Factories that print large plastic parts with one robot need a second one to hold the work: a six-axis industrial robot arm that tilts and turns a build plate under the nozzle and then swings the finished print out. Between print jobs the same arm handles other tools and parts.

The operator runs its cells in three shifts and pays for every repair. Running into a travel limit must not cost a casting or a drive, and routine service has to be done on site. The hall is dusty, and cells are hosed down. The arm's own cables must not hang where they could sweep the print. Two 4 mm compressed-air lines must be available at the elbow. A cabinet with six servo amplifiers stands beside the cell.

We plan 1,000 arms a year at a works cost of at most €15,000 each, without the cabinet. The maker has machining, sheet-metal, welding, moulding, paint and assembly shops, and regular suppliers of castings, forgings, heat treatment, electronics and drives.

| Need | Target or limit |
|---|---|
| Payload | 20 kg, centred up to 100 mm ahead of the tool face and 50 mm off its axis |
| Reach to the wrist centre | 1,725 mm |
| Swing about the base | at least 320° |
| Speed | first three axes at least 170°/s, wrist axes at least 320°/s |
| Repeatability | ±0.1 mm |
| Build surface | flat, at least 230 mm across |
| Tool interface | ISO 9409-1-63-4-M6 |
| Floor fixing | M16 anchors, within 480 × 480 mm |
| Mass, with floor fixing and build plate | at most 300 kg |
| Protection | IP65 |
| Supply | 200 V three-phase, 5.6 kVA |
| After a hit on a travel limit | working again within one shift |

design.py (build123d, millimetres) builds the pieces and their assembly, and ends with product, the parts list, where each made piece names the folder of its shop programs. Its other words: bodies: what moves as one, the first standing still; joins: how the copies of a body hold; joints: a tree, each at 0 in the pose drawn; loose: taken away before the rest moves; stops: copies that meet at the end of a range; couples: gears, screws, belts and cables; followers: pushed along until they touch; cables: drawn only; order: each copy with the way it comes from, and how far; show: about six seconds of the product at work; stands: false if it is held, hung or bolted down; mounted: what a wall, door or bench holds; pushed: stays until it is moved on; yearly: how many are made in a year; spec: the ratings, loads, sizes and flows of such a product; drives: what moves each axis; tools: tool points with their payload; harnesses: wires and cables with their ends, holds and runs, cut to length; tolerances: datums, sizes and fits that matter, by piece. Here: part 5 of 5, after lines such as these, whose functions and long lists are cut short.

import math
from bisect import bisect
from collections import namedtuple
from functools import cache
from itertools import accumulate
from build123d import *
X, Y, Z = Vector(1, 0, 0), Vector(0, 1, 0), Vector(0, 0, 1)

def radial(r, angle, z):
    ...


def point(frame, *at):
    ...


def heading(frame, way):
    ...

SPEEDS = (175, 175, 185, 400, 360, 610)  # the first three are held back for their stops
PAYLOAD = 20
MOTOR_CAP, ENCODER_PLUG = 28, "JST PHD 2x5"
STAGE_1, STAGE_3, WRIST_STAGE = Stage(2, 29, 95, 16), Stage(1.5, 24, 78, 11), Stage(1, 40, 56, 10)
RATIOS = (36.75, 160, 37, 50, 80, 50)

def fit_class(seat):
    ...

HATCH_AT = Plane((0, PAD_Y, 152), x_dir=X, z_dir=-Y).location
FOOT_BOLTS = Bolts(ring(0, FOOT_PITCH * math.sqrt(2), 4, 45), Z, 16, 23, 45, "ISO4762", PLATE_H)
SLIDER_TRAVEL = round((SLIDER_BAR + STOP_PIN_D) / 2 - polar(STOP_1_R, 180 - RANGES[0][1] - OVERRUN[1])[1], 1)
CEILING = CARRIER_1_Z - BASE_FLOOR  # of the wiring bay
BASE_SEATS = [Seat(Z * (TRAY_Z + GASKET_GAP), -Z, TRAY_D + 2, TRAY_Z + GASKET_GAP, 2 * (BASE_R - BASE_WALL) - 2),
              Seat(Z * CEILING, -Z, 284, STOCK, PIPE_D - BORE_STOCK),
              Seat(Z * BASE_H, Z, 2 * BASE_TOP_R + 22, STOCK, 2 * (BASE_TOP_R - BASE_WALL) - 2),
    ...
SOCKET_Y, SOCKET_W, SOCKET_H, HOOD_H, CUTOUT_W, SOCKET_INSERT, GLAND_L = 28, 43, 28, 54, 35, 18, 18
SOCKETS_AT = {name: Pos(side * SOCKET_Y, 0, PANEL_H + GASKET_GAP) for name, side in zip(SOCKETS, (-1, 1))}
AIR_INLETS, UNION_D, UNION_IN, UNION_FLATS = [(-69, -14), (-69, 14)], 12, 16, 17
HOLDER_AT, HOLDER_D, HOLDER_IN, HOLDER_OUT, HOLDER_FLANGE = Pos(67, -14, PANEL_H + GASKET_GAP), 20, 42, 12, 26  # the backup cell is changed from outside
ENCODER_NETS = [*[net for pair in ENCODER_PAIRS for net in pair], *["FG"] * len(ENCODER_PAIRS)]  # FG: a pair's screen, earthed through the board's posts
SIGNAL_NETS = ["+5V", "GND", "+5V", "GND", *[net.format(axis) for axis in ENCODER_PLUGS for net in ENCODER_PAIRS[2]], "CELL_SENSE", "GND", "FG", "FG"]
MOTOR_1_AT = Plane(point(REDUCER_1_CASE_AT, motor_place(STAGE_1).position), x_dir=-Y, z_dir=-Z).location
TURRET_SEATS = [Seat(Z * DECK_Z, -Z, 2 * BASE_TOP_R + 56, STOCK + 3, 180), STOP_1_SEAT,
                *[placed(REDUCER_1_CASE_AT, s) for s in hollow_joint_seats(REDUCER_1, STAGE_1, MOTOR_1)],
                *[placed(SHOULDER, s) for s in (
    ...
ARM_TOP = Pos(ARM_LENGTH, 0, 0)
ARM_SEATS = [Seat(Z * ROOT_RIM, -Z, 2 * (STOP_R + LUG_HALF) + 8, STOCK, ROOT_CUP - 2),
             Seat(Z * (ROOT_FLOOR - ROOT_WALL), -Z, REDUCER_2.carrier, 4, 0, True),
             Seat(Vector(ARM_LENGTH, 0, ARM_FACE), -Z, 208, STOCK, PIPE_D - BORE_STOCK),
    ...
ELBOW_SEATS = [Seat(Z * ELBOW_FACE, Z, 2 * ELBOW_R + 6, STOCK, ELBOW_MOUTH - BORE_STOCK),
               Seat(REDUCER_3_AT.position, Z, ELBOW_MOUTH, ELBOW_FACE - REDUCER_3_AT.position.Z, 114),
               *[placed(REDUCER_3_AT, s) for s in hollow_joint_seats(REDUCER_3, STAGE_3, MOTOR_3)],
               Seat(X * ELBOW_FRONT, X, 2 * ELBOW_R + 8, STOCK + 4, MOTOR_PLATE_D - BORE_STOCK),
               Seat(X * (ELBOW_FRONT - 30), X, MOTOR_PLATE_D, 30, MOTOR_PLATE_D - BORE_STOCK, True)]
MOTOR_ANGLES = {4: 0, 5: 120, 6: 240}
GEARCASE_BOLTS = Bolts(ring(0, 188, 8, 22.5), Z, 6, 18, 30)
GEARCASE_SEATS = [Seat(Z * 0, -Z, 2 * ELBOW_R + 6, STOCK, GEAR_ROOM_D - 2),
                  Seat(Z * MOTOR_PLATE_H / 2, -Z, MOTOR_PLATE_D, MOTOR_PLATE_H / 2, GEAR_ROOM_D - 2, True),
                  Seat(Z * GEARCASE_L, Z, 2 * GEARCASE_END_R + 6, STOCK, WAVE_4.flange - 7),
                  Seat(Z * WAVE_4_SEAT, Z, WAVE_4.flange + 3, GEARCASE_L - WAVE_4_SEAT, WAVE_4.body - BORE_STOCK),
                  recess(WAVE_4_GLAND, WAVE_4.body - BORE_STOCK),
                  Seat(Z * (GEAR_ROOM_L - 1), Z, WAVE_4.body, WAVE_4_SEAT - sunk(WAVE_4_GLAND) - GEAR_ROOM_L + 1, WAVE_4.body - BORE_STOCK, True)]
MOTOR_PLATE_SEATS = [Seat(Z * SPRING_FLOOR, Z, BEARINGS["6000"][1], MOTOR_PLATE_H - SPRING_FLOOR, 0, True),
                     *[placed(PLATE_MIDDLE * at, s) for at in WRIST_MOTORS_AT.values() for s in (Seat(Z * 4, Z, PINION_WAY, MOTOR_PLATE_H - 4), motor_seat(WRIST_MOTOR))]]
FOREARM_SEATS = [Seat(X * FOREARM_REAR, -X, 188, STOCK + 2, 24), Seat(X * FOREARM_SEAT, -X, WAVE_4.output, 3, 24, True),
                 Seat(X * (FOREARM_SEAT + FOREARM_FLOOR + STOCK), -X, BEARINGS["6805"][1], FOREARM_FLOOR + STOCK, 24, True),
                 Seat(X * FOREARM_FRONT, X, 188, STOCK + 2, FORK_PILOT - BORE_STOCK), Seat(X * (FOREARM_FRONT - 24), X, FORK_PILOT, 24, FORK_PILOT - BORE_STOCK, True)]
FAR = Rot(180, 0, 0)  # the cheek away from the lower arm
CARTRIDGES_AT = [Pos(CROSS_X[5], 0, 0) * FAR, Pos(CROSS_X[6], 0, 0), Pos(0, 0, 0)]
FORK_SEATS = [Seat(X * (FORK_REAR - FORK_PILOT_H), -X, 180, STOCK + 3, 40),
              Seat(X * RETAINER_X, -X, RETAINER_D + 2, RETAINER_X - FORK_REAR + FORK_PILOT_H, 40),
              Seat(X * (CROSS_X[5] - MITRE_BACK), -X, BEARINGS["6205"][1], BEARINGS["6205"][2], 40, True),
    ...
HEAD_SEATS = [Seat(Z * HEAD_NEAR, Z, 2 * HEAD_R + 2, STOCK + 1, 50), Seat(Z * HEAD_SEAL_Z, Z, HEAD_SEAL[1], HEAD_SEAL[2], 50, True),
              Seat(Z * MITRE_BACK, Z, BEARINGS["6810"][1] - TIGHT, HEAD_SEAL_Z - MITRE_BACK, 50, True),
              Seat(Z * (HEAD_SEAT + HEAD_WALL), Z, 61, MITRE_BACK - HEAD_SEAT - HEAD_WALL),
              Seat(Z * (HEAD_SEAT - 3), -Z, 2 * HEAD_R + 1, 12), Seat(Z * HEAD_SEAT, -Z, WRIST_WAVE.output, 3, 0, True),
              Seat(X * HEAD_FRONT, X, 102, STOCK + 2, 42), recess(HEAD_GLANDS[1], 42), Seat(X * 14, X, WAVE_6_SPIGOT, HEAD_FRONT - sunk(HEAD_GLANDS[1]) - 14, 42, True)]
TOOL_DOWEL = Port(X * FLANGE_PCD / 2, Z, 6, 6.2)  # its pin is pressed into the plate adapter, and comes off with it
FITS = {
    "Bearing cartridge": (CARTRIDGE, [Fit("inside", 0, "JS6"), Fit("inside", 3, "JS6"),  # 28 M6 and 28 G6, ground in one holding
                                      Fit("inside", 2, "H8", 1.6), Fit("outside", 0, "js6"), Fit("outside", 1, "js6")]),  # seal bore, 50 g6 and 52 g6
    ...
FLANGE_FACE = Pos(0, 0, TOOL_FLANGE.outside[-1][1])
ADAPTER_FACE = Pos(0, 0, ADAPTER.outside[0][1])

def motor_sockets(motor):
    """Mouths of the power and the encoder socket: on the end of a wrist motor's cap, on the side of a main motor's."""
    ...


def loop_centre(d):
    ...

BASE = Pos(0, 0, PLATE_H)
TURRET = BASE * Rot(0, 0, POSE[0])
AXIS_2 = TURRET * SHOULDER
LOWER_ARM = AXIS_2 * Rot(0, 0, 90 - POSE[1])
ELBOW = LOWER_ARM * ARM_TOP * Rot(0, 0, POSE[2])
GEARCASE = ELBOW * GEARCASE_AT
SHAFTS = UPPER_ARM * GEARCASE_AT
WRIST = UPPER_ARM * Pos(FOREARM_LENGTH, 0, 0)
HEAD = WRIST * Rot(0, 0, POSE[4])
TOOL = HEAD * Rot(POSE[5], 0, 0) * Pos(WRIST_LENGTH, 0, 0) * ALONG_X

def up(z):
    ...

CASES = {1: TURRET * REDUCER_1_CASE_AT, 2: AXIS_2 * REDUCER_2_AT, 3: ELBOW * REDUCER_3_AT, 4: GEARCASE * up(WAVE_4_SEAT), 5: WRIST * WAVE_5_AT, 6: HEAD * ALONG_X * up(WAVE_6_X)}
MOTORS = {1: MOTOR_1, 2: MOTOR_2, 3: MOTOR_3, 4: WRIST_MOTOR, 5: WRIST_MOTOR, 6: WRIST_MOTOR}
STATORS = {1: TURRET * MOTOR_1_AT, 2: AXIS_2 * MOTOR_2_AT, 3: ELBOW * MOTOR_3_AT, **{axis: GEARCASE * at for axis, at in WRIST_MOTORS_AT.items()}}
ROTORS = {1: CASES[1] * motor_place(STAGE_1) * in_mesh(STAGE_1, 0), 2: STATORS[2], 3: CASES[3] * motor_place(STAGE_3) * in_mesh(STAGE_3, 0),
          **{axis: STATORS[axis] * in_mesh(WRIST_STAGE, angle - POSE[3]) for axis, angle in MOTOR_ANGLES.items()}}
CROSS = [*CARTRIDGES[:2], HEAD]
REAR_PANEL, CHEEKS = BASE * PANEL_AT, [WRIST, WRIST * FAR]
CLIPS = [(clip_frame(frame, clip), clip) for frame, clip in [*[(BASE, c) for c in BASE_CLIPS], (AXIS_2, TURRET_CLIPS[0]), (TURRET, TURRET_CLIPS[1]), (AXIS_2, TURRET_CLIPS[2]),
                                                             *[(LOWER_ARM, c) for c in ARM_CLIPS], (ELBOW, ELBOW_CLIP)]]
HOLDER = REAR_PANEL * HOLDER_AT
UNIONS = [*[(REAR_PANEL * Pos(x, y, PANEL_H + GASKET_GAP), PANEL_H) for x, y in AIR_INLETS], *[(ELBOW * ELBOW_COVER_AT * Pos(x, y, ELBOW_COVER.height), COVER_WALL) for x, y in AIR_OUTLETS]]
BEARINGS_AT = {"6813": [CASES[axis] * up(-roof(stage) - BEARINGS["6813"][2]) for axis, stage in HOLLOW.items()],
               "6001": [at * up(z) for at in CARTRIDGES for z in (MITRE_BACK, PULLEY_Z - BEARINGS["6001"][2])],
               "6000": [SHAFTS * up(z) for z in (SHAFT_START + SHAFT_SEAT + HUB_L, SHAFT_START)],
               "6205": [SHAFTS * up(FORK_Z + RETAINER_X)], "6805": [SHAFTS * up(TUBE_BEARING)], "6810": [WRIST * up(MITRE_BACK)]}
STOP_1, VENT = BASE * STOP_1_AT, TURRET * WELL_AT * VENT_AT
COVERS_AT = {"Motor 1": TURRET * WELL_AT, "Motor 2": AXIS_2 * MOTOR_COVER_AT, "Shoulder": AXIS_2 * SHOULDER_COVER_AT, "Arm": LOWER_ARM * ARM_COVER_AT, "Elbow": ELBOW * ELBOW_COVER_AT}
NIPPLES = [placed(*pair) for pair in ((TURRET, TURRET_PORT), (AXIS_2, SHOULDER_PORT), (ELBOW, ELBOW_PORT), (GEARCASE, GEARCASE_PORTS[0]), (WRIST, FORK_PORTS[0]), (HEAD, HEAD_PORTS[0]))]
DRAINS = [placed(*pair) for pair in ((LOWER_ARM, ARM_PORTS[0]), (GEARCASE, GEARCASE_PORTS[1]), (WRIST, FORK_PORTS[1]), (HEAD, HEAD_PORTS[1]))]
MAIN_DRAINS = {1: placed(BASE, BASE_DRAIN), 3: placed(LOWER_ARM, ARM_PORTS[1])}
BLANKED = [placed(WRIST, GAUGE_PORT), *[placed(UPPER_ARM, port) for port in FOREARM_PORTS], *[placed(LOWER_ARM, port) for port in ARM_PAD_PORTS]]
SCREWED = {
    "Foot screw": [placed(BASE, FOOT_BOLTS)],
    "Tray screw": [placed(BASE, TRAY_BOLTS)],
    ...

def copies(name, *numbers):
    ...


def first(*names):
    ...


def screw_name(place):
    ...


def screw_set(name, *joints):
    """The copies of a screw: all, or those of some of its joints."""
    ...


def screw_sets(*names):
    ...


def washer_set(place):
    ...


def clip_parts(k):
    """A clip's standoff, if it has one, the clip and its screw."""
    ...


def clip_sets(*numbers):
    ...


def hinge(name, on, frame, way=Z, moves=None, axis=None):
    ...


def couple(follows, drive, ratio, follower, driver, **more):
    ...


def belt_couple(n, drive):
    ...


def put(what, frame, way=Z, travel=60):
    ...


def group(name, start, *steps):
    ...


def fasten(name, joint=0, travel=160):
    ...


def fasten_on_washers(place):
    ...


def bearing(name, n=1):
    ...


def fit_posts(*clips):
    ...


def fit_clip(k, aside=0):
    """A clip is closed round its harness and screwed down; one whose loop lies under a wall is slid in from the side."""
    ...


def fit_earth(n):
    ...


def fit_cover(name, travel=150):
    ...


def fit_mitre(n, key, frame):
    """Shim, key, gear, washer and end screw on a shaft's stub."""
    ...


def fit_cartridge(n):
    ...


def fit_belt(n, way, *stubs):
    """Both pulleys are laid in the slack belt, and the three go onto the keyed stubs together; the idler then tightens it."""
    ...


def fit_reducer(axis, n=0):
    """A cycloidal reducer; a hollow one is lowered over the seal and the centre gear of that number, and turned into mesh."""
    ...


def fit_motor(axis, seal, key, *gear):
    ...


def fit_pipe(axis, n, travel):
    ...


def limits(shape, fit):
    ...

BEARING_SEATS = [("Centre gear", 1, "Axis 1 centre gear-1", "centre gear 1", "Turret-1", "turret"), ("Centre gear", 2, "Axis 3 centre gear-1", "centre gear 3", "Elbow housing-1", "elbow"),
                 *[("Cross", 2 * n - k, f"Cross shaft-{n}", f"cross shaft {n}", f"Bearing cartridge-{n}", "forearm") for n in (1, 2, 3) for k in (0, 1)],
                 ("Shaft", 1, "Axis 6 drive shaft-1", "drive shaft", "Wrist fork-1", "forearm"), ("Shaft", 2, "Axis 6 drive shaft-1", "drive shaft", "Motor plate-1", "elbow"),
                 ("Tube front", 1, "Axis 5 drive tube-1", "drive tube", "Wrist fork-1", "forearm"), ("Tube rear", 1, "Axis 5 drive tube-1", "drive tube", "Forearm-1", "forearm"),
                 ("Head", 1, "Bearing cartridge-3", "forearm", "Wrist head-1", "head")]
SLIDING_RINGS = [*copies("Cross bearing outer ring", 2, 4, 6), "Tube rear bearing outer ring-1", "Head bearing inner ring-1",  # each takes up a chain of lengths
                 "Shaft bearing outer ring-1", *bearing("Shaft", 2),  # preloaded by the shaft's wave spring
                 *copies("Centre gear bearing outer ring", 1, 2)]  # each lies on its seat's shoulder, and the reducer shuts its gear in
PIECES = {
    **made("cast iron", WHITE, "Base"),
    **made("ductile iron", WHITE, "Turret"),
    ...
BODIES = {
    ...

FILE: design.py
    "lower arm": [*first("Lower arm", "Axis 2 reducer carrier", "Shoulder seal", "Axis 3 grease plug", "Arm gasket", "Arm cover", "Axis 3 cable pipe", "Axis 3 reducer carrier"),
                  "Output O-ring-2", "Axis 3 output O-ring-1", "Pipe O-ring-2", "Earth washer-4", "Earth screw-4", *washer_set("Axis 2 carrier"), *washer_set("Axis 3 carrier"),
                  "Grease plug-1", *copies("Blanking plug", 4, 5), *clip_sets(6, 7), *screw_set("Pipe screw", 1), *screw_sets("Axis 2 carrier", "Axis 3 carrier", "Arm cover")],
    "elbow": [*first("Elbow housing", "Axis 3 reducer case", "Axis 3 O-ring", "Axis 3 motor", "Elbow gasket", "Elbow cover", "Gearcase", "Motor plate", "Axis 4 reducer case"),
              *first("Axis 3 motor O-ring", "Motor plate O-ring", "Axis 4 O-ring"), *copies("Wrist motor O-ring", 1, 2, 3),
              "Pipe seal-2", *copies("Axis 3 stop buffer", 1, 2), *copies("Wrist motor", 1, 2, 3), *copies("Union seal", 3, 4), *copies("Air union", 3, 4), *copies("Union nut", 3, 4),
              *copies("Grease nipple", 3, 4), "Grease plug-2", "Shaft wave spring-1", *clip_sets(8), *screw_set("Main motor screw", 2),
              *screw_sets("Axis 3 case", "Axis 3 stop", "Elbow cover", "Gearcase", "Motor plate", "Wrist motor", "Axis 4 case")],
    "forearm": [*first("Forearm", "Axis 4 reducer output", "Wrist fork", "Bearing retainer", "Axis 5 belt", "Axis 6 belt", "Axis 5 reducer case"), "Eye bolt-2", "Grease nipple-5",
                *copies("Bearing cartridge", 1, 2, 3), *[f"{name}-{n}" for name in ("Idler eccentric", "Idler bearing", "Wrist gasket", "Wrist cover") for n in (1, 2)],
                "Output O-ring-3", *first("Fork O-ring", "Axis 5 O-ring"), "Grease plug-3",
                *[f"{name}-{n}" for name in ("Cartridge O-ring", "Cross shaft seal", "Cartridge wave spring", "Blanking plug") for n in (1, 2, 3)],
                *screw_sets("Forearm", "Fork", "Retainer", "Cartridge", "Idler", "Axis 5 case", "Wrist cover")],
    "head": [*first("Wrist head", "Axis 5 reducer output", "Axis 6 reducer case", "Head seal"), "Grease nipple-6", "Grease plug-4", *copies("Head O-ring", 1, 2),
             *washer_set("Head"), *screw_sets("Head", "Axis 6 case")],
    "flange": [*first("Tool flange", "Axis 6 reducer output", "Tool diamond pin", "Plate adapter", "Build plate"), *screw_sets("Flange", "Adapter", "Build plate")],
    "print": first("Printed shell"),
    "rotor 1": first("Axis 1 rotor", "Large key", "Axis 1 pinion", "Pinion washer", screw_name("Pinion")),
    "centre gear 1": first("Axis 1 centre gear"),
    "rotor 2": [*first("Axis 2 rotor", "Axis 2 input gear", screw_name("Input gear")), "Large key-2"],
    "rotor 3": [*first("Axis 3 rotor", "Motor key", "Axis 3 pinion"), "Pinion washer-2", *copies(screw_name("Pinion"), 2)],
    "centre gear 3": first("Axis 3 centre gear"),
    **{f"rotor {axis}": [f"Wrist rotor-{axis - 3}", f"Motor key-{axis - 2}", f"Axis {axis} pinion-1", *copies(screw_name("Pinion set"), axis - 3)] for axis in MOTOR_ANGLES},
    "wave generator 4": [*first("Axis 4 wave generator", "Axis 4 wheel"), *screw_sets("Axis 4 wheel")],
    "drive tube": [*first("Axis 5 drive tube", "Axis 5 wheel", "Tube mitre gear", "Bearing circlip"), *copies("Circlip", 1, 2), *copies("Tube gear shim", 1, 2), *copies("Small key", 9, 10)],
    "drive shaft": [*first("Axis 6 drive shaft", "Axis 6 wheel"), "Mitre gear-4", "Gear shim-4", *copies("Small key", 11, 12)],
    **{f"cross shaft {n}": [f"Cross shaft-{n}", f"Mitre gear-{n}", f"Gear shim-{n}", pulley, *[f"{name}-{2 * n - k}" for name in ("Small key", "Shaft end washer", screw_name("Shaft end")) for k in (0, 1)]]
       for n, pulley in enumerate(("Large pulley-1", "Large pulley-2", "Small pulley-2"), 1)},
    "wave generator 5": ["Axis 5 wave generator-1", "Small pulley-1", "Small key-7", "Shaft end washer-7", "Shaft end screw, thread lock-7"],
    "wave generator 6": ["Axis 6 wave generator-1", "Mitre gear-5", "Gear shim-5", "Small key-8", "Shaft end washer-8", "Shaft end screw, thread lock-8"],
}
for bearing_name, number, _, inner_body, _, outer_body in BEARING_SEATS:
    for race, carrier_body in zip(bearing(bearing_name, number), (inner_body, outer_body)):
        BODIES[carrier_body].append(race)


# ---------------------------------------------------------------- wiring
# Supply rails, all but the backup from the cabinet, which takes 200 V three-phase at 5.6 kVA and holds the breaker and the fuses:
#   motors    six servo amplifiers, 200 V: 11 A for axis 1, 16 A for axis 2, 8 A for axis 3, 2.5 A for each wrist axis, three times that for seconds; power socket
#   brakes    24 V from six brake outputs: 0.9 A for each main axis, 0.3 A for each wrist axis; power socket, in the motor's own plug
#   encoders  5 V, 0.5 A, and one RS-485 pair for each amplifier; signal socket, encoder board, then three screened twisted pairs to each motor
#   backup    3.6 V, 0.1 mA, from the cell in the connector panel through the encoder board
# The stop buttons, the gate switch and the enabling switch open both channels of the cabinet's contactors: the amplifiers lose their supply and the brakes close.
# The harnesses are laid without twist at the middle of each range, and run in a sliding sleeve wherever they cross a joint.
# There the wires lie loose and untaped, so that each twists by itself. A slack coil in the base and one under the arm cover lengthen the stretches that axes 1 and 3 twist.
PHASES = {1: ("AWG14", 11), 2: ("AWG12", 16), 3: ("AWG16", 8), **dict.fromkeys(MOTOR_ANGLES, ("AWG22", 2.5))}
BRAKES = {1: ("AWG16", 0.9), 2: ("AWG16", 0.9), 3: ("AWG24", 0.9), **dict.fromkeys(MOTOR_ANGLES, ("AWG24", 0.3))}
# Rows of four contacts in the power socket's modules, by axis: the place of U, V, W and PE, their rating, and the place of the row that two brakes share.
POWER_ROWS = {1: (-4, 16, 12), 2: (22, 40, 12), 3: (-10.5, 16, 7), 4: (-17, 10, 7), 5: (-22, 10, 2), 6: (-27, 10, 2)}
POWER_PITCH, SIGNAL_PITCH = 7.5, 5
INSERTS = {name: REAR_PANEL * at * up(-SOCKET_INSERT) * Rot(0, 180, 0) for name, at in SOCKETS_AT.items()}


def terminal(copy, frame, by, **more):
    return {"on": copy, "by": by, "at": frame.position, "out": heading(frame, Z), "row": heading(frame, X), **more}


def contacts(name, places, **more):
    middle = Pos(0, sum(y for _, y in places) / len(places))
    return terminal(f"{name} socket-1", INSERTS[name] * middle, "spring", pins={str(n): point(INSERTS[name], *at) for n, at in enumerate(places, 1)}, **more)


def power_contacts(axes):
    places = []
    for axis in axes:
        phases, _, brakes = POWER_ROWS[axis]
        places += [(POWER_PITCH * (k - 1.5), phases) for k in range(4)] + [(POWER_PITCH * (k + 0.5 - 2 * (axis % 2)), brakes) for k in range(2)]
    return contacts("Power", places, amps=min(POWER_ROWS[axis][1] for axis in axes))


def socket_earth(side):
    return terminal("Power socket-1", INSERTS["Power"] * Pos(0, side * 35), "screw")


def earth_ring(n, frame, angle):
    bolts, screw = SCREWED["Earth screw"][n - 1], f"Earth screw-{n}"
    return {"on": screw, "after": screw, "by": "ring M5", "at": bolts.spots[0], "out": heading(frame, radial(1, angle, 0)), "row": bolts.way}


def holds(**clips):
    return {name: {"by": clip_parts(k)[-2], "after": clip_parts(k)[-1], "at": point(CLIPS[k][0] * up(CLIPS[k][1].post), loop_centre(CLIPS[k][1].d)), "along": heading(CLIPS[k][0], Y)}
            for name, k in clips.items()}


def led(frame, *points):
    return [point(frame, *p) for p in points]


def servo_harness(name, axes, clips, runs):
    """Power and brake from the power socket, and the encoder's pairs from the board, for each of the axes."""
    ends, wires, cables = {"supply": power_contacts(axes)}, [], []
    for row, axis in enumerate(axes):
        motor, copy = MOTORS[axis], f"Axis {axis} motor-1" if axis < 4 else f"Wrist motor-{axis - 3}"
        for end, mouth, plug in zip(("motor", "encoder"), motor_sockets(motor), (motor.plug, ENCODER_PLUG)):
            ends[f"{end}{axis}"] = terminal(copy, STATORS[axis] * mouth, plug, keyed=f"sleeve marked {axis}")
        ends[f"board{axis}"] = {"board": "Encoder board-1", "ref": f"J{axis}", "keyed": f"sleeve marked {axis}"}
        leads = [(f"U{axis}", "red", *PHASES[axis]), (f"V{axis}", "white", *PHASES[axis]), (f"W{axis}", "black", *PHASES[axis]), ("PE", "green-yellow", PHASES[axis][0], 0),
                 (f"BRAKE{axis}+", "orange", *BRAKES[axis]), (f"BRAKE{axis}-", "blue", *BRAKES[axis])]
        wires += [[net, f"supply.{6 * row + pin}", f"motor{axis}.{pin}", f"{size} PTFE flex 600 V {colour}", amps] for pin, (net, colour, size, amps) in enumerate(leads, 1)]
        for n, colours in enumerate((("red", "black"), ("orange", "brown"), ("blue", "violet"))):  # the third core is the screen's drain wire
            cores = [[ENCODER_NETS[pin - 1].format(axis), str(pin), str(pin), colour, 0.08 if pin < 3 else 0.01] for pin, colour in zip((2 * n + 1, 2 * n + 2, n + 7), (*colours, "grey"))]
            cables.append({"kind": "3x0.08 screened robot cable, a twisted pair and its drain", "d": 2, "from": f"board{axis}", "to": f"encoder{axis}", "cores": cores})
    return {"name": name, "after": "Panel screw-1", "ends": ends, "holds": holds(**clips), "runs": runs, "wires": wires, "cables": cables}


def up_the_pipe(x, y):
    return led(BASE, (x, y, CEILING), (x, y, MOTOR_1_AT.position.Z - 20))


def coiled(frame, r, z, *angles):
    return [point(frame, radial(r, angle, z)) for angle in angles]


def sleeved(*via):
    return {"via": via, "cover": "braid"}


MOTOR_1_HARNESS = servo_harness("Axis 1 harness", [1], {"base": 1, "deck": 4}, [
    ["supply", 100, "base"], ["board1", 255, *led(BASE, (-70, -60, 30), (-120, 0, 28), (-128, 42, 44)), "base"],
    sleeved("base", 740, *led(BASE, (-45, 0, 56), (-20, -52, 56)), *coiled(BASE, 80, 56, -75, -35, 5, 45, 85), *led(BASE, (-24, 62, 56), (-16, 30, 58)),
            *up_the_pipe(-8, 6), *led(TURRET, (-22, 7, 266)), "deck"),
    sleeved("deck", 205, *led(TURRET, (-100, 16, 300), (-72, 20, 390)), "motor1"), ["deck", 215, *led(TURRET, (-100, 16, 300), (-92, 20, 385)), "encoder1"]])
for motor_end in ("motor1", "encoder1"):  # the motor goes in over the clip
    MOTOR_1_HARNESS["ends"][motor_end]["after"] = "Main motor screw-1"
MOTOR_2_HARNESS = servo_harness("Axis 2 harness", [2], {"base": 2, "drum": 5}, [
    ["supply", 150, *led(BASE, (-130, 50, 90), (-92, 88, 68)), "base"], ["board2", 300, *led(BASE, (-30, -50, 26), (-70, 40, 22), (-86, 92, 40)), "base"],
    sleeved("base", 845, *led(BASE, (-35, 15, 72), (-20, -48, 78)), *coiled(BASE, 72, 78, -70, -30, 10, 45, 80), *led(BASE, (-12, 62, 72), (0, 28, 72)),
            *up_the_pipe(6, 9), *led(TURRET, (25, 15, 272), (80, 52, 295), (110, 50, 360)), "drum"),
    sleeved("drum", 220, *led(AXIS_2, (42, -84, -85), (10, -76, -170)), "motor2"), ["drum", 230, *led(AXIS_2, (42, -84, -85), (25, -72, -170)), "encoder2"]])
ARM_HARNESS = servo_harness("Arm harness", [3, 4, 5, 6], {"base": 0, "shoulder": 3, "root": 6, "top": 7, "elbow": 8}, [
    ["supply", 105, "base"], *[[f"board{axis}", length, *led(BASE, (-110, -55, 52)), "base"] for axis, length in ((3, 160), (4, 140), (5, 160), (6, 185))], ["air1", 135, "base"], ["air2", 140, "base"],
    ["earth", 110, "base"], ["frame", 215, *led(BASE, (-100, 50, 94), (-126, -10, 76)), "base"], ["shoulder", 85, "plate"], ["top", 75, "arm"],
    sleeved("base", 1080, *led(BASE, (-45, 5, 38), (0, 70, 26)), *coiled(BASE, 128, 24, 60, 20, -20, -55), *led(BASE, (15, -85, 26), (2, -30, 40)),
            *up_the_pipe(0, -8), *led(TURRET, (4, -45, 268), (14, -135, 250), (12, -172, 290)), "shoulder"),
    sleeved("shoulder", 325, *led(AXIS_2, (-105, -55, 175), (-35, -25, 178), (0, -10, 140)), *led(LOWER_ARM, (35, 0, 102)), "root"),
    sleeved("root", 575, *led(LOWER_ARM, (250, 14, 95), (430, 18, 128), (570, 10, 152)), "top"),
    sleeved("top", 690, *coiled(LOWER_ARM * ARM_TOP, 66, 176, -110, -55, 0, 55), *led(LOWER_ARM, (768, 50, 196), (764, 12, 186)), *led(ELBOW, (0, 0, 135), (0, 0, 5)), "elbow"),
    *[["elbow", length, *led(ELBOW, (78, 24, -72), (50, 14, -115)), end] for end, length in (("motor3", 175), ("encoder3", 200))],
    *[["elbow", length, f"{end}{axis}"] for axis, length in ((4, 112), (5, 140), (6, 106)) for end in ("motor", "encoder")], ["elbow", 158, "air3"], ["elbow", 162, "air4"]])
ARM_HARNESS["ends"] |= {f"air{n}": terminal(f"Air union-{n}", at * up(-UNION_IN) * FAR, "fitting") for n, (at, _) in enumerate(UNIONS, 1)}
ARM_HARNESS["ends"] |= {"earth": socket_earth(-1), "frame": earth_ring(2, BASE, 235), "plate": earth_ring(3, AXIS_2, 20), "arm": earth_ring(4, LOWER_ARM, 215)}
ARM_HARNESS["wires"] += [["PE", start, end, "AWG16 PTFE flex 600 V green-yellow"] for start, end in (("earth.1", "arm.1"), ("frame.1", "plate.1"))]
ARM_HARNESS["cables"] += [{"kind": "PU hose", "d": 4, "from": f"air{n}", "to": f"air{n + 2}"} for n in (1, 2)]
SIGNAL_HARNESS = {"name": "Signal harness", "after": "Panel screw-1", "runs": [{"via": ["socket", 160, "board"], "cover": "twisted"}],
                  "ends": {"socket": contacts("Signal", [(SIGNAL_PITCH * (k % 4 - 1.5), SIGNAL_PITCH * (k // 4 - 2)) for k in range(len(SIGNAL_NETS))]), "board": {"board": "Encoder board-1", "ref": "J7"}},
                  "wires": [[net, f"socket.{pin}", f"board.{pin}", f"AWG26 PTFE {'white' if pin % 2 else 'grey'}", 0.25 if pin < 5 else 0.01] for pin, net in enumerate(SIGNAL_NETS, 1)]}
CELL_LEAD = {"name": "Backup cell lead", "after": "Panel screw-1",
             "ends": {"cell": terminal("Battery holder-1", HOLDER * up(-HOLDER_IN) * FAR, "solder", pitch=8), "board": {"board": "Encoder board-1", "ref": "J8"}},
             "runs": [["cell", 110, "board"]], "wires": [["CELL", "cell.1", "board.1", "AWG26 red", 0.01], ["GND", "cell.2", "board.2", "AWG26 black", 0.01]]}
EARTH_LEAD = {"name": "Earth lead", "after": "Panel screw-1", "ends": {"socket": socket_earth(1), "frame": earth_ring(1, BASE, 215)},
              "runs": [["socket", 135, "frame"]], "wires": [["PE", "socket.1", "frame.1", "AWG12 PTFE flex 600 V green-yellow"]]}

WRIST_SPUR = -WRIST_STAGE.wheel / WRIST_STAGE.pinion
BANDS = {"H7": "H7", "M7": "JS6"}  # an M7 bore is drawn near the middle of its band, and held evenly about that size
# The seats' positions keep a spur pair's 0.16 of backlash open; the lower arm carries no gear pair, and its length is calibrated.
LIMITS = {name: [{"at": seat.at + seat.way * (seat.height - 2), "d": seat.d, "size": BANDS[fit_class(seat)], "position": zone} for seat in seats if seat.fit] for name, seats, zone in (
    ("Base", BASE_SEATS, 0.05), ("Turret", TURRET_SEATS, 0.06), ("Lower arm", ARM_SEATS, 0.2), ("Elbow housing", ELBOW_SEATS, 0.05), ("Gearcase", GEARCASE_SEATS, 0.05),
    ("Motor plate", MOTOR_PLATE_SEATS, 0.05), ("Forearm", FOREARM_SEATS, 0.05), ("Wrist fork", FORK_SEATS, 0.05), ("Wrist head", HEAD_SEATS, 0.05))}
LIMITS |= {name: [limits(shape, fit) for fit in fits] for name, (shape, fits) in FITS.items()}
LIMITS["Tool flange"].append({"at": point(FLANGE_FACE, TOOL_DOWEL.at) - Z * 2, "d": TOOL_DOWEL.d, "size": "H7", "position": 0.05})
LIMITS["Plate adapter"].append({"at": point(ADAPTER_FACE, TOOL_DOWEL.at) + Z * 5, "d": TOOL_DOWEL.d, "size": "H7", "position": 0.05})

UPPER_ARM_ORDER = [
    group("wrist", "Wrist fork-1",
          group("inner shaft", "Axis 6 drive shaft-1", put("Small key-12", SHAFTS, X), put("Mitre gear-4", SHAFTS), put("Gear shim-4", SHAFTS), put(bearing("Shaft"), SHAFTS)),
          put("@inner shaft", WRIST, -X, 130),
          group("outer shaft", "Axis 5 drive tube-1", put(bearing("Tube front"), SHAFTS), put("Tube gear shim-1", SHAFTS), put("Small key-10", SHAFTS, X), put("Tube mitre gear-1", SHAFTS),
                put("Tube gear shim-2", SHAFTS), put("Circlip-1", SHAFTS), put(bearing("Tube rear"), SHAFTS, -Z, 120), put("Bearing circlip-1", SHAFTS, -Z, 120)),
          put("@outer shaft", WRIST, -X, 370), put("Bearing retainer-1", WRIST, -X, 340), fasten("Retainer"),
          *fit_cartridge(1), *fit_cartridge(2)),
    group("upper arm", "Gearcase-1", put("Axis 4 O-ring-1", GEARCASE), put(first("Axis 4 reducer case", "Axis 4 reducer output", "Axis 4 wave generator"), GEARCASE, Z, 80), fasten("Axis 4 case"),
          put("Axis 4 wheel-1", GEARCASE, -Z, 80), fasten("Axis 4 wheel"),
          group("forearm", "Forearm-1", put("Output O-ring-3", GEARCASE, -Z), put("Fork O-ring-1", GEARCASE)),
          put("@forearm", GEARCASE), fasten("Forearm", 0, 220),
          put("@wrist", GEARCASE, Z, 330), fasten("Fork", 0, 320),
          group("head", "Wrist head-1", put(bearing("Head"), HEAD), put("Head seal-1", HEAD), put("Head O-ring-1", HEAD, -Z), put("Head O-ring-2", HEAD, X)),
          put("@head", WRIST, X, 130), put("Axis 5 O-ring-1", WRIST, -Z),
          put(first("Axis 5 reducer case", "Axis 5 reducer output", "Axis 5 wave generator"), WRIST, -Z), fasten("Axis 5 case"), *fasten_on_washers("Head"),
          *fit_cartridge(3),
          group("reducer 6", first("Axis 6 reducer case", "Axis 6 reducer output", "Axis 6 wave generator"), *fit_mitre(5, 8, CASES[6])),
          put("@reducer 6", HEAD, X, 80), fasten("Axis 6 case"),
          *fit_belt(1, -Z, (2, CROSS[0]), (7, CASES[5])), *fit_belt(2, Z, (4, CROSS[1]), (6, CROSS[2])),
          put("Small key-9", SHAFTS, X, 20), put("Axis 5 wheel-1", SHAFTS, -Z), put("Circlip-2", SHAFTS, -Z),
          put("Small key-11", SHAFTS, X, 20), put("Axis 6 wheel-1", SHAFTS, -Z), put(bearing("Shaft", 2), SHAFTS, -Z),
          group("motor plate", "Motor plate-1", put("Shaft wave spring-1", SHAFTS), put(copies("Wrist motor O-ring", 1, 2, 3), GEARCASE, -Z), put("Motor plate O-ring-1", GEARCASE, -Z)),
          put("@motor plate", GEARCASE, -Z, 80), fasten("Motor plate"), *[step for axis in MOTOR_ANGLES for step in (  # each motor is turned into mesh by itself
              group(f"motor {axis}", [f"Wrist motor-{axis - 3}", f"Wrist rotor-{axis - 3}"], put(f"Motor key-{axis - 2}", ROTORS[axis], X),
                    put(f"Axis {axis} pinion-1", GEARCASE), fasten("Pinion set", axis - 4)),
              put(f"@motor {axis}", GEARCASE, -Z, 80), fasten("Wrist motor", axis - 4))]),
    put("@upper arm", GEARCASE, Z, 150),
    *[{"put": [copy], "path": [heading(GEARCASE, Z * 40), heading(GEARCASE, spot * 4)]} for copy, spot in zip(screw_set("Gearcase screw"), GEARCASE_BOLTS.spots)],
]
# The robot is built on an open stand; the tray and the covers shut it when the harnesses are clamped and earthed.
ROBOT_ORDER = [
    put("Stop pin-1", BASE, -Z, 80), *fit_reducer(1, 1),
    group("base", "Base-1", put("Output O-ring-1", BASE, Z, 80), put([*copies("Axis 1 stop buffer", 1, 2), "Axis 1 stop slider-1"], BASE),
          put("Axis 1 stop rod-1", STOP_1, Z, 250), fasten("Rod set"), put("Axis 1 stop lid-1", BASE), fasten("Lid")),
    put("@base", BASE, -Z, 80), fasten("Axis 1 carrier"), *fit_pipe(1, 1, 260), put("Inspection hatch-1", BASE * HATCH_AT), fasten("Hatch"),
    put(copies("Board standoff", 1, 2, 3, 4), BASE, -Z, 130), put("Encoder board-1", BASE, -Z, 130), fasten("Board"), *fit_posts(0, 1, 2, 4, 5),
    *fit_reducer(2), *fit_motor(2, "Large motor O-ring-2", "Large key-2", put("Axis 2 input gear-1", ROTORS[2]), fasten("Input gear")),
    put(copies("Axis 2 stop buffer", 1, 2), AXIS_2, Z, 150), fasten("Axis 2 stop", 0, 70), fasten("Axis 2 stop", 1, 70),
    group("lower arm", "Lower arm-1", put(["Output O-ring-2", "Axis 3 output O-ring-1"], AXIS_2, -Z, 120)),
    put("@lower arm", AXIS_2, Z, 150), *fasten_on_washers("Axis 2 carrier"),
    put("Shoulder seal-1", AXIS_2), put("Duct gasket-1", AXIS_2), put("Shoulder plate-1", AXIS_2), fasten("Shoulder plate"), *fit_posts(3, 7),
    group("elbow", "Elbow housing-1", *fit_reducer(3, 2),
          put(copies("Axis 3 stop buffer", 1, 2), ELBOW), fasten("Axis 3 stop", 0, 70), fasten("Axis 3 stop", 1, 70),
          put("Grease nipple-3", ELBOW, -Z, 130), *fit_posts(8),
          *fit_motor(3, "Axis 3 motor O-ring-1", "Motor key-1", put("Axis 3 pinion-1", ROTORS[3]), put("Pinion washer-2", ROTORS[3]), fasten("Pinion", 1))),
    put("@elbow", ELBOW, -Z), *fasten_on_washers("Axis 3 carrier"), *fit_pipe(3, 2, 200), *UPPER_ARM_ORDER,
    *[put(f"Grease nipple-{n}", Pos(), NIPPLES[n - 1].way, 90) for n in (1, 2, 4, 5, 6)], *[put(f"Axis {axis} grease plug-1", Pos(), port.way) for axis, port in MAIN_DRAINS.items()],
    *[put(f"{name} plug-{n}", Pos(), port.way, 72) for name, ports in (("Grease", DRAINS), ("Blanking", BLANKED)) for n, port in enumerate(ports, 1)],
    *[step for n, at in enumerate(CHEEKS, 1) for step in (put(f"Wrist gasket-{n}", at), put(f"Wrist cover-{n}", at, Z, 25), fasten("Wrist cover", n - 1, 30))],
    group("panel", "Connector panel-1", put(first("Power socket gasket", "Signal socket gasket"), REAR_PANEL), put(first("Power socket", "Signal socket"), REAR_PANEL), fasten("Socket"), fasten("Socket", 1),
          put(copies("Union seal", 1, 2), REAR_PANEL), put(copies("Air union", 1, 2), REAR_PANEL), put(copies("Union nut", 1, 2), REAR_PANEL, -Z),
          put("Holder seal-1", REAR_PANEL), put("Battery holder-1", REAR_PANEL), put("Holder nut-1", REAR_PANEL, -Z)),
    put("Panel gasket-1", REAR_PANEL), put("@panel", REAR_PANEL), fasten("Panel"),
    *[step for k in range(len(CLIPS)) for step in fit_clip(k, 15 * (k == 4))], *[step for n in (1, 2, 3, 4) for step in fit_earth(n)],
    *fit_motor(1, "Large motor O-ring-1", "Large key-1", put("Axis 1 pinion-1", ROTORS[1]), put("Pinion washer-1", ROTORS[1]), fasten("Pinion")),
    put("Tray gasket-1", BASE, -Z), put("Base tray-1", BASE, -Z), fasten("Tray"), put("Encoder battery-1", REAR_PANEL), put("Holder cap-1", REAR_PANEL),
    group("motor 1 cover", "Motor 1 cover-1", put("Vent seal-1", VENT), put("Vent-1", VENT), put("Vent nut-1", VENT, -Z, 150)),
    put("Motor 1 gasket-1", VENT, Z, 150), put("@motor 1 cover", VENT, Z, 150), fasten("Motor 1 cover"), *fit_cover("Motor 2"), *fit_cover("Shoulder"), *fit_cover("Arm"),
    group("elbow cover", "Elbow cover-1", *[put(copies(name, 3, 4), COVERS_AT["Elbow"]) for name in ("Union seal", "Air union")], put(copies("Union nut", 3, 4), COVERS_AT["Elbow"], -Z)),
    put("Elbow gasket-1", COVERS_AT["Elbow"]), put("@elbow cover", COVERS_AT["Elbow"]), fasten("Elbow cover"),
    put("Eye bolt-1", AXIS_2, Y, 20), put("Eye bolt-2", WRIST, Y, 20), put("Tool flange-1", TOOL), fasten("Flange"),
]
ORDER = [
    {"put": ["Floor plate-1"]}, put(first("Foot dowel", "Foot diamond pin"), BASE), group("robot", "Turret-1", *ROBOT_ORDER),
    put("@robot", BASE), *[{"put": [copy], "path": [Z * 60, spot]} for copy, spot in zip(washer_set("Foot") + screw_set("Foot screw"), 2 * FOOT_BOLTS.spots)],
    put(first("Power plug", "Signal plug"), REAR_PANEL), group("adapter", "Plate adapter-1", put("Tool diamond pin-1", TOOL, -Z)), put("@adapter", TOOL), fasten("Adapter"),
    put("Build plate-1", TOOL), fasten("Build plate"), put("Printed shell-1", TOOL),
]

product = {
    "name": "Six-axis industrial robot arm, 20 kg payload",
    "yearly": 1000,
    "pieces": PIECES,
    "bodies": BODIES,
    "joins": [*[[race, seat, "press"] for name, n, shaft, _, housing, _ in BEARING_SEATS for race, seat in zip(bearing(name, n), (shaft, housing)) if race not in SLIDING_RINGS],
              *[[pin, "Floor plate-1", "press"] for pin in first("Foot dowel", "Foot diamond pin")], *[[f"Idler bearing-{n}", f"Idler eccentric-{n}", "press"] for n in (1, 2)],
              *[[clip, "Axis 5 drive tube-1", "snap"] for clip in (*copies("Circlip", 1, 2), "Bearing circlip-1")],
              ["Pipe seal-1", "Turret-1", "press"], ["Pipe seal-2", "Elbow housing-1", "press"], ["Shoulder seal-1", "Lower arm-1", "press"],
              *[[f"Cross shaft seal-{n}", f"Bearing cartridge-{n}", "press"] for n in (1, 2, 3)], ["Head seal-1", "Wrist head-1", "press"],
              ["Stop pin-1", "Turret-1", "press"], ["Tool diamond pin-1", "Plate adapter-1", "press"], *[[buffer, "Base-1", "glue"] for buffer in copies("Axis 1 stop buffer", 1, 2)]],
    # Ranges are the controller's limits. Axes 1 to 3 meet hard stops just past them.
    "joints": [hinge("axis 1", "base", CASES[1], -Z, "turret", 1), hinge("axis 2", "turret", AXIS_2, -Z, "lower arm", 2), hinge("axis 3", "lower arm", ELBOW, Z, "elbow", 3),
               hinge("axis 4", "elbow", CASES[4], Z, "forearm", 4), hinge("axis 5", "forearm", WRIST, Z, "head", 5), hinge("axis 6", "head", TOOL, Z, "flange", 6),
               hinge("stop slider", "base", STOP_1) | {"type": "slide", "range": [-SLIDER_TRAVEL, SLIDER_TRAVEL]},
               hinge("centre gear 1", "turret", CASES[1]), hinge("centre gear 3", "elbow", CASES[3]),
               *[hinge(f"rotor {axis}", "turret" if axis < 3 else "elbow", at) for axis, at in STATORS.items()],
               *[hinge(f"wave generator {axis}", on, CASES[axis]) for axis, on in ((4, "elbow"), (5, "forearm"), (6, "head"))],
               hinge("drive tube", "forearm", BEARINGS_AT["6205"][0]), hinge("drive shaft", "forearm", BEARINGS_AT["6000"][0]),
               *[hinge(f"cross shaft {n}", "forearm" if n < 3 else "head", WRIST * Pos(at.position)) for n, at in enumerate(CARTRIDGES_AT, 1)],
               hinge("print", "flange", TOOL) | {"type": "slide", "range": [0, 60], "loose": True}],  # the first layer only sticks to the plate
    "stops": [{"joint": "stop slider", "at": side * SLIDER_TRAVEL, "between": ["Axis 1 stop slider-1", f"Axis 1 stop buffer-{n}"]} for n, side in ((1, 1), (2, -1))],
    "followers": [{"joint": "stop slider", "between": ["Axis 1 stop slider-1", "Stop pin-1"], "pushed": True}],

    "couples": [couple("centre gear 1", "axis 1", RATIOS[0], "Axis 1 centre gear-1", "Axis 1 reducer case-1", unit=True),
                couple("rotor 1", "centre gear 1", -STAGE_1.wheel / STAGE_1.pinion, "Axis 1 pinion-1", "Axis 1 centre gear-1"),
                couple("rotor 2", "axis 2", -RATIOS[1], "Axis 2 input gear-1", "Axis 2 reducer carrier-1", unit=True),
                couple("centre gear 3", "axis 3", -RATIOS[2], "Axis 3 centre gear-1", "Axis 3 reducer case-1", unit=True),
                couple("rotor 3", "centre gear 3", -STAGE_3.wheel / STAGE_3.pinion, "Axis 3 pinion-1", "Axis 3 centre gear-1"),
                *[couple(f"wave generator {axis}", f"axis {axis}", -RATIOS[axis - 1], f"Axis {axis} wave generator-1", f"Axis {axis} reducer output-1", unit=True) for axis in (4, 5, 6)],
                couple("rotor 4", "wave generator 4", WRIST_SPUR, "Axis 4 pinion-1", "Axis 4 wheel-1"),
                belt_couple(1, "wave generator 5"),
                couple("drive tube", "cross shaft 1", -1, "Tube mitre gear-1", "Mitre gear-1"),
                couple("rotor 5", "drive tube", WRIST_SPUR, "Axis 5 pinion-1", "Axis 5 wheel-1"),  # it also turns with axis 4
                couple("cross shaft 3", "wave generator 6", -1, "Mitre gear-3", "Mitre gear-5"),
                belt_couple(2, "cross shaft 3"),  # it also turns with axis 5
                couple("drive shaft", "cross shaft 2", -1, "Mitre gear-4", "Mitre gear-2"),
                couple("rotor 6", "drive shaft", WRIST_SPUR, "Axis 6 pinion-1", "Axis 6 wheel-1")],  # it also turns with axis 4
    # Axis 6 is driven with axis 4 as well as with axis 5
    "drives": [{"joint": f"axis {axis}", "by": by, "rated": rated, "peak": peak, "speed": SPEEDS[axis - 1], "brake": True, **more} for axis, by, rated, peak, more in (
        (1, first("Axis 1 motor", "Axis 1 rotor"), 600, 1200, {}), (2, first("Axis 2 motor", "Axis 2 rotor"), 1220, 2000, {}), (3, first("Axis 3 motor", "Axis 3 rotor"), 400, 750, {}),
        (4, ["Wrist motor-1", "Wrist rotor-1"], 58, 150, {}), (5, ["Wrist motor-2", "Wrist rotor-2"], 45, 74, {"with": "axis 4"}), (6, ["Wrist motor-3", "Wrist rotor-3"], 29, 56, {"with": "axis 5"}))],
    "tools": [{"on": "Tool flange-1", "at": TOOL.position, "payload_kg": PAYLOAD}],
    "tolerances": {name: {"general": "ISO 2768-mK", "features": features} for name, features in LIMITS.items()},
    "harnesses": [MOTOR_1_HARNESS, MOTOR_2_HARNESS, ARM_HARNESS, SIGNAL_HARNESS, CELL_LEAD, EARTH_LEAD],
    "cables": [{"d": 18, "finish": "black rubber", "through": [["base", gland, -X], ["base", Vector(gland.X - 85, gland.Y), -Z]]}  # to the cabinet, under the floor
               for gland in [point(REAR_PANEL * at, 0, 0, SOCKET_H + HOOD_H + GLAND_L) for at in SOCKETS_AT.values()]],
    "order": ORDER,
    "show": [{"move": {"axis 4": 25, "axis 5": 20, "axis 6": 180}, "seconds": 1.2},
             {"move": {"axis 2": -14, "axis 3": 16, "axis 4": -25, "axis 5": -10, "axis 6": -180}, "seconds": 1.6},
             {"move": {"axis 1": -45, "axis 2": 16, "axis 3": 12, "axis 4": 0, "axis 5": -125, "axis 6": 0}, "seconds": 1.7},
             {"move": {f"axis {axis}": 0 for axis in MOTORS}, "seconds": 1.7}],
    "stands": False,
    "mounted": ["Floor plate-1"],
    # 230 kg of arm, with the floor plate, the build plate and the print; the watts are the cabinet's 5.6 kVA
    "spec": {"grams": 262000, "volts": 200, "watts": 5600, "ip": 65, "mates": [["Tool flange-1", "PCD 63"]]},
}
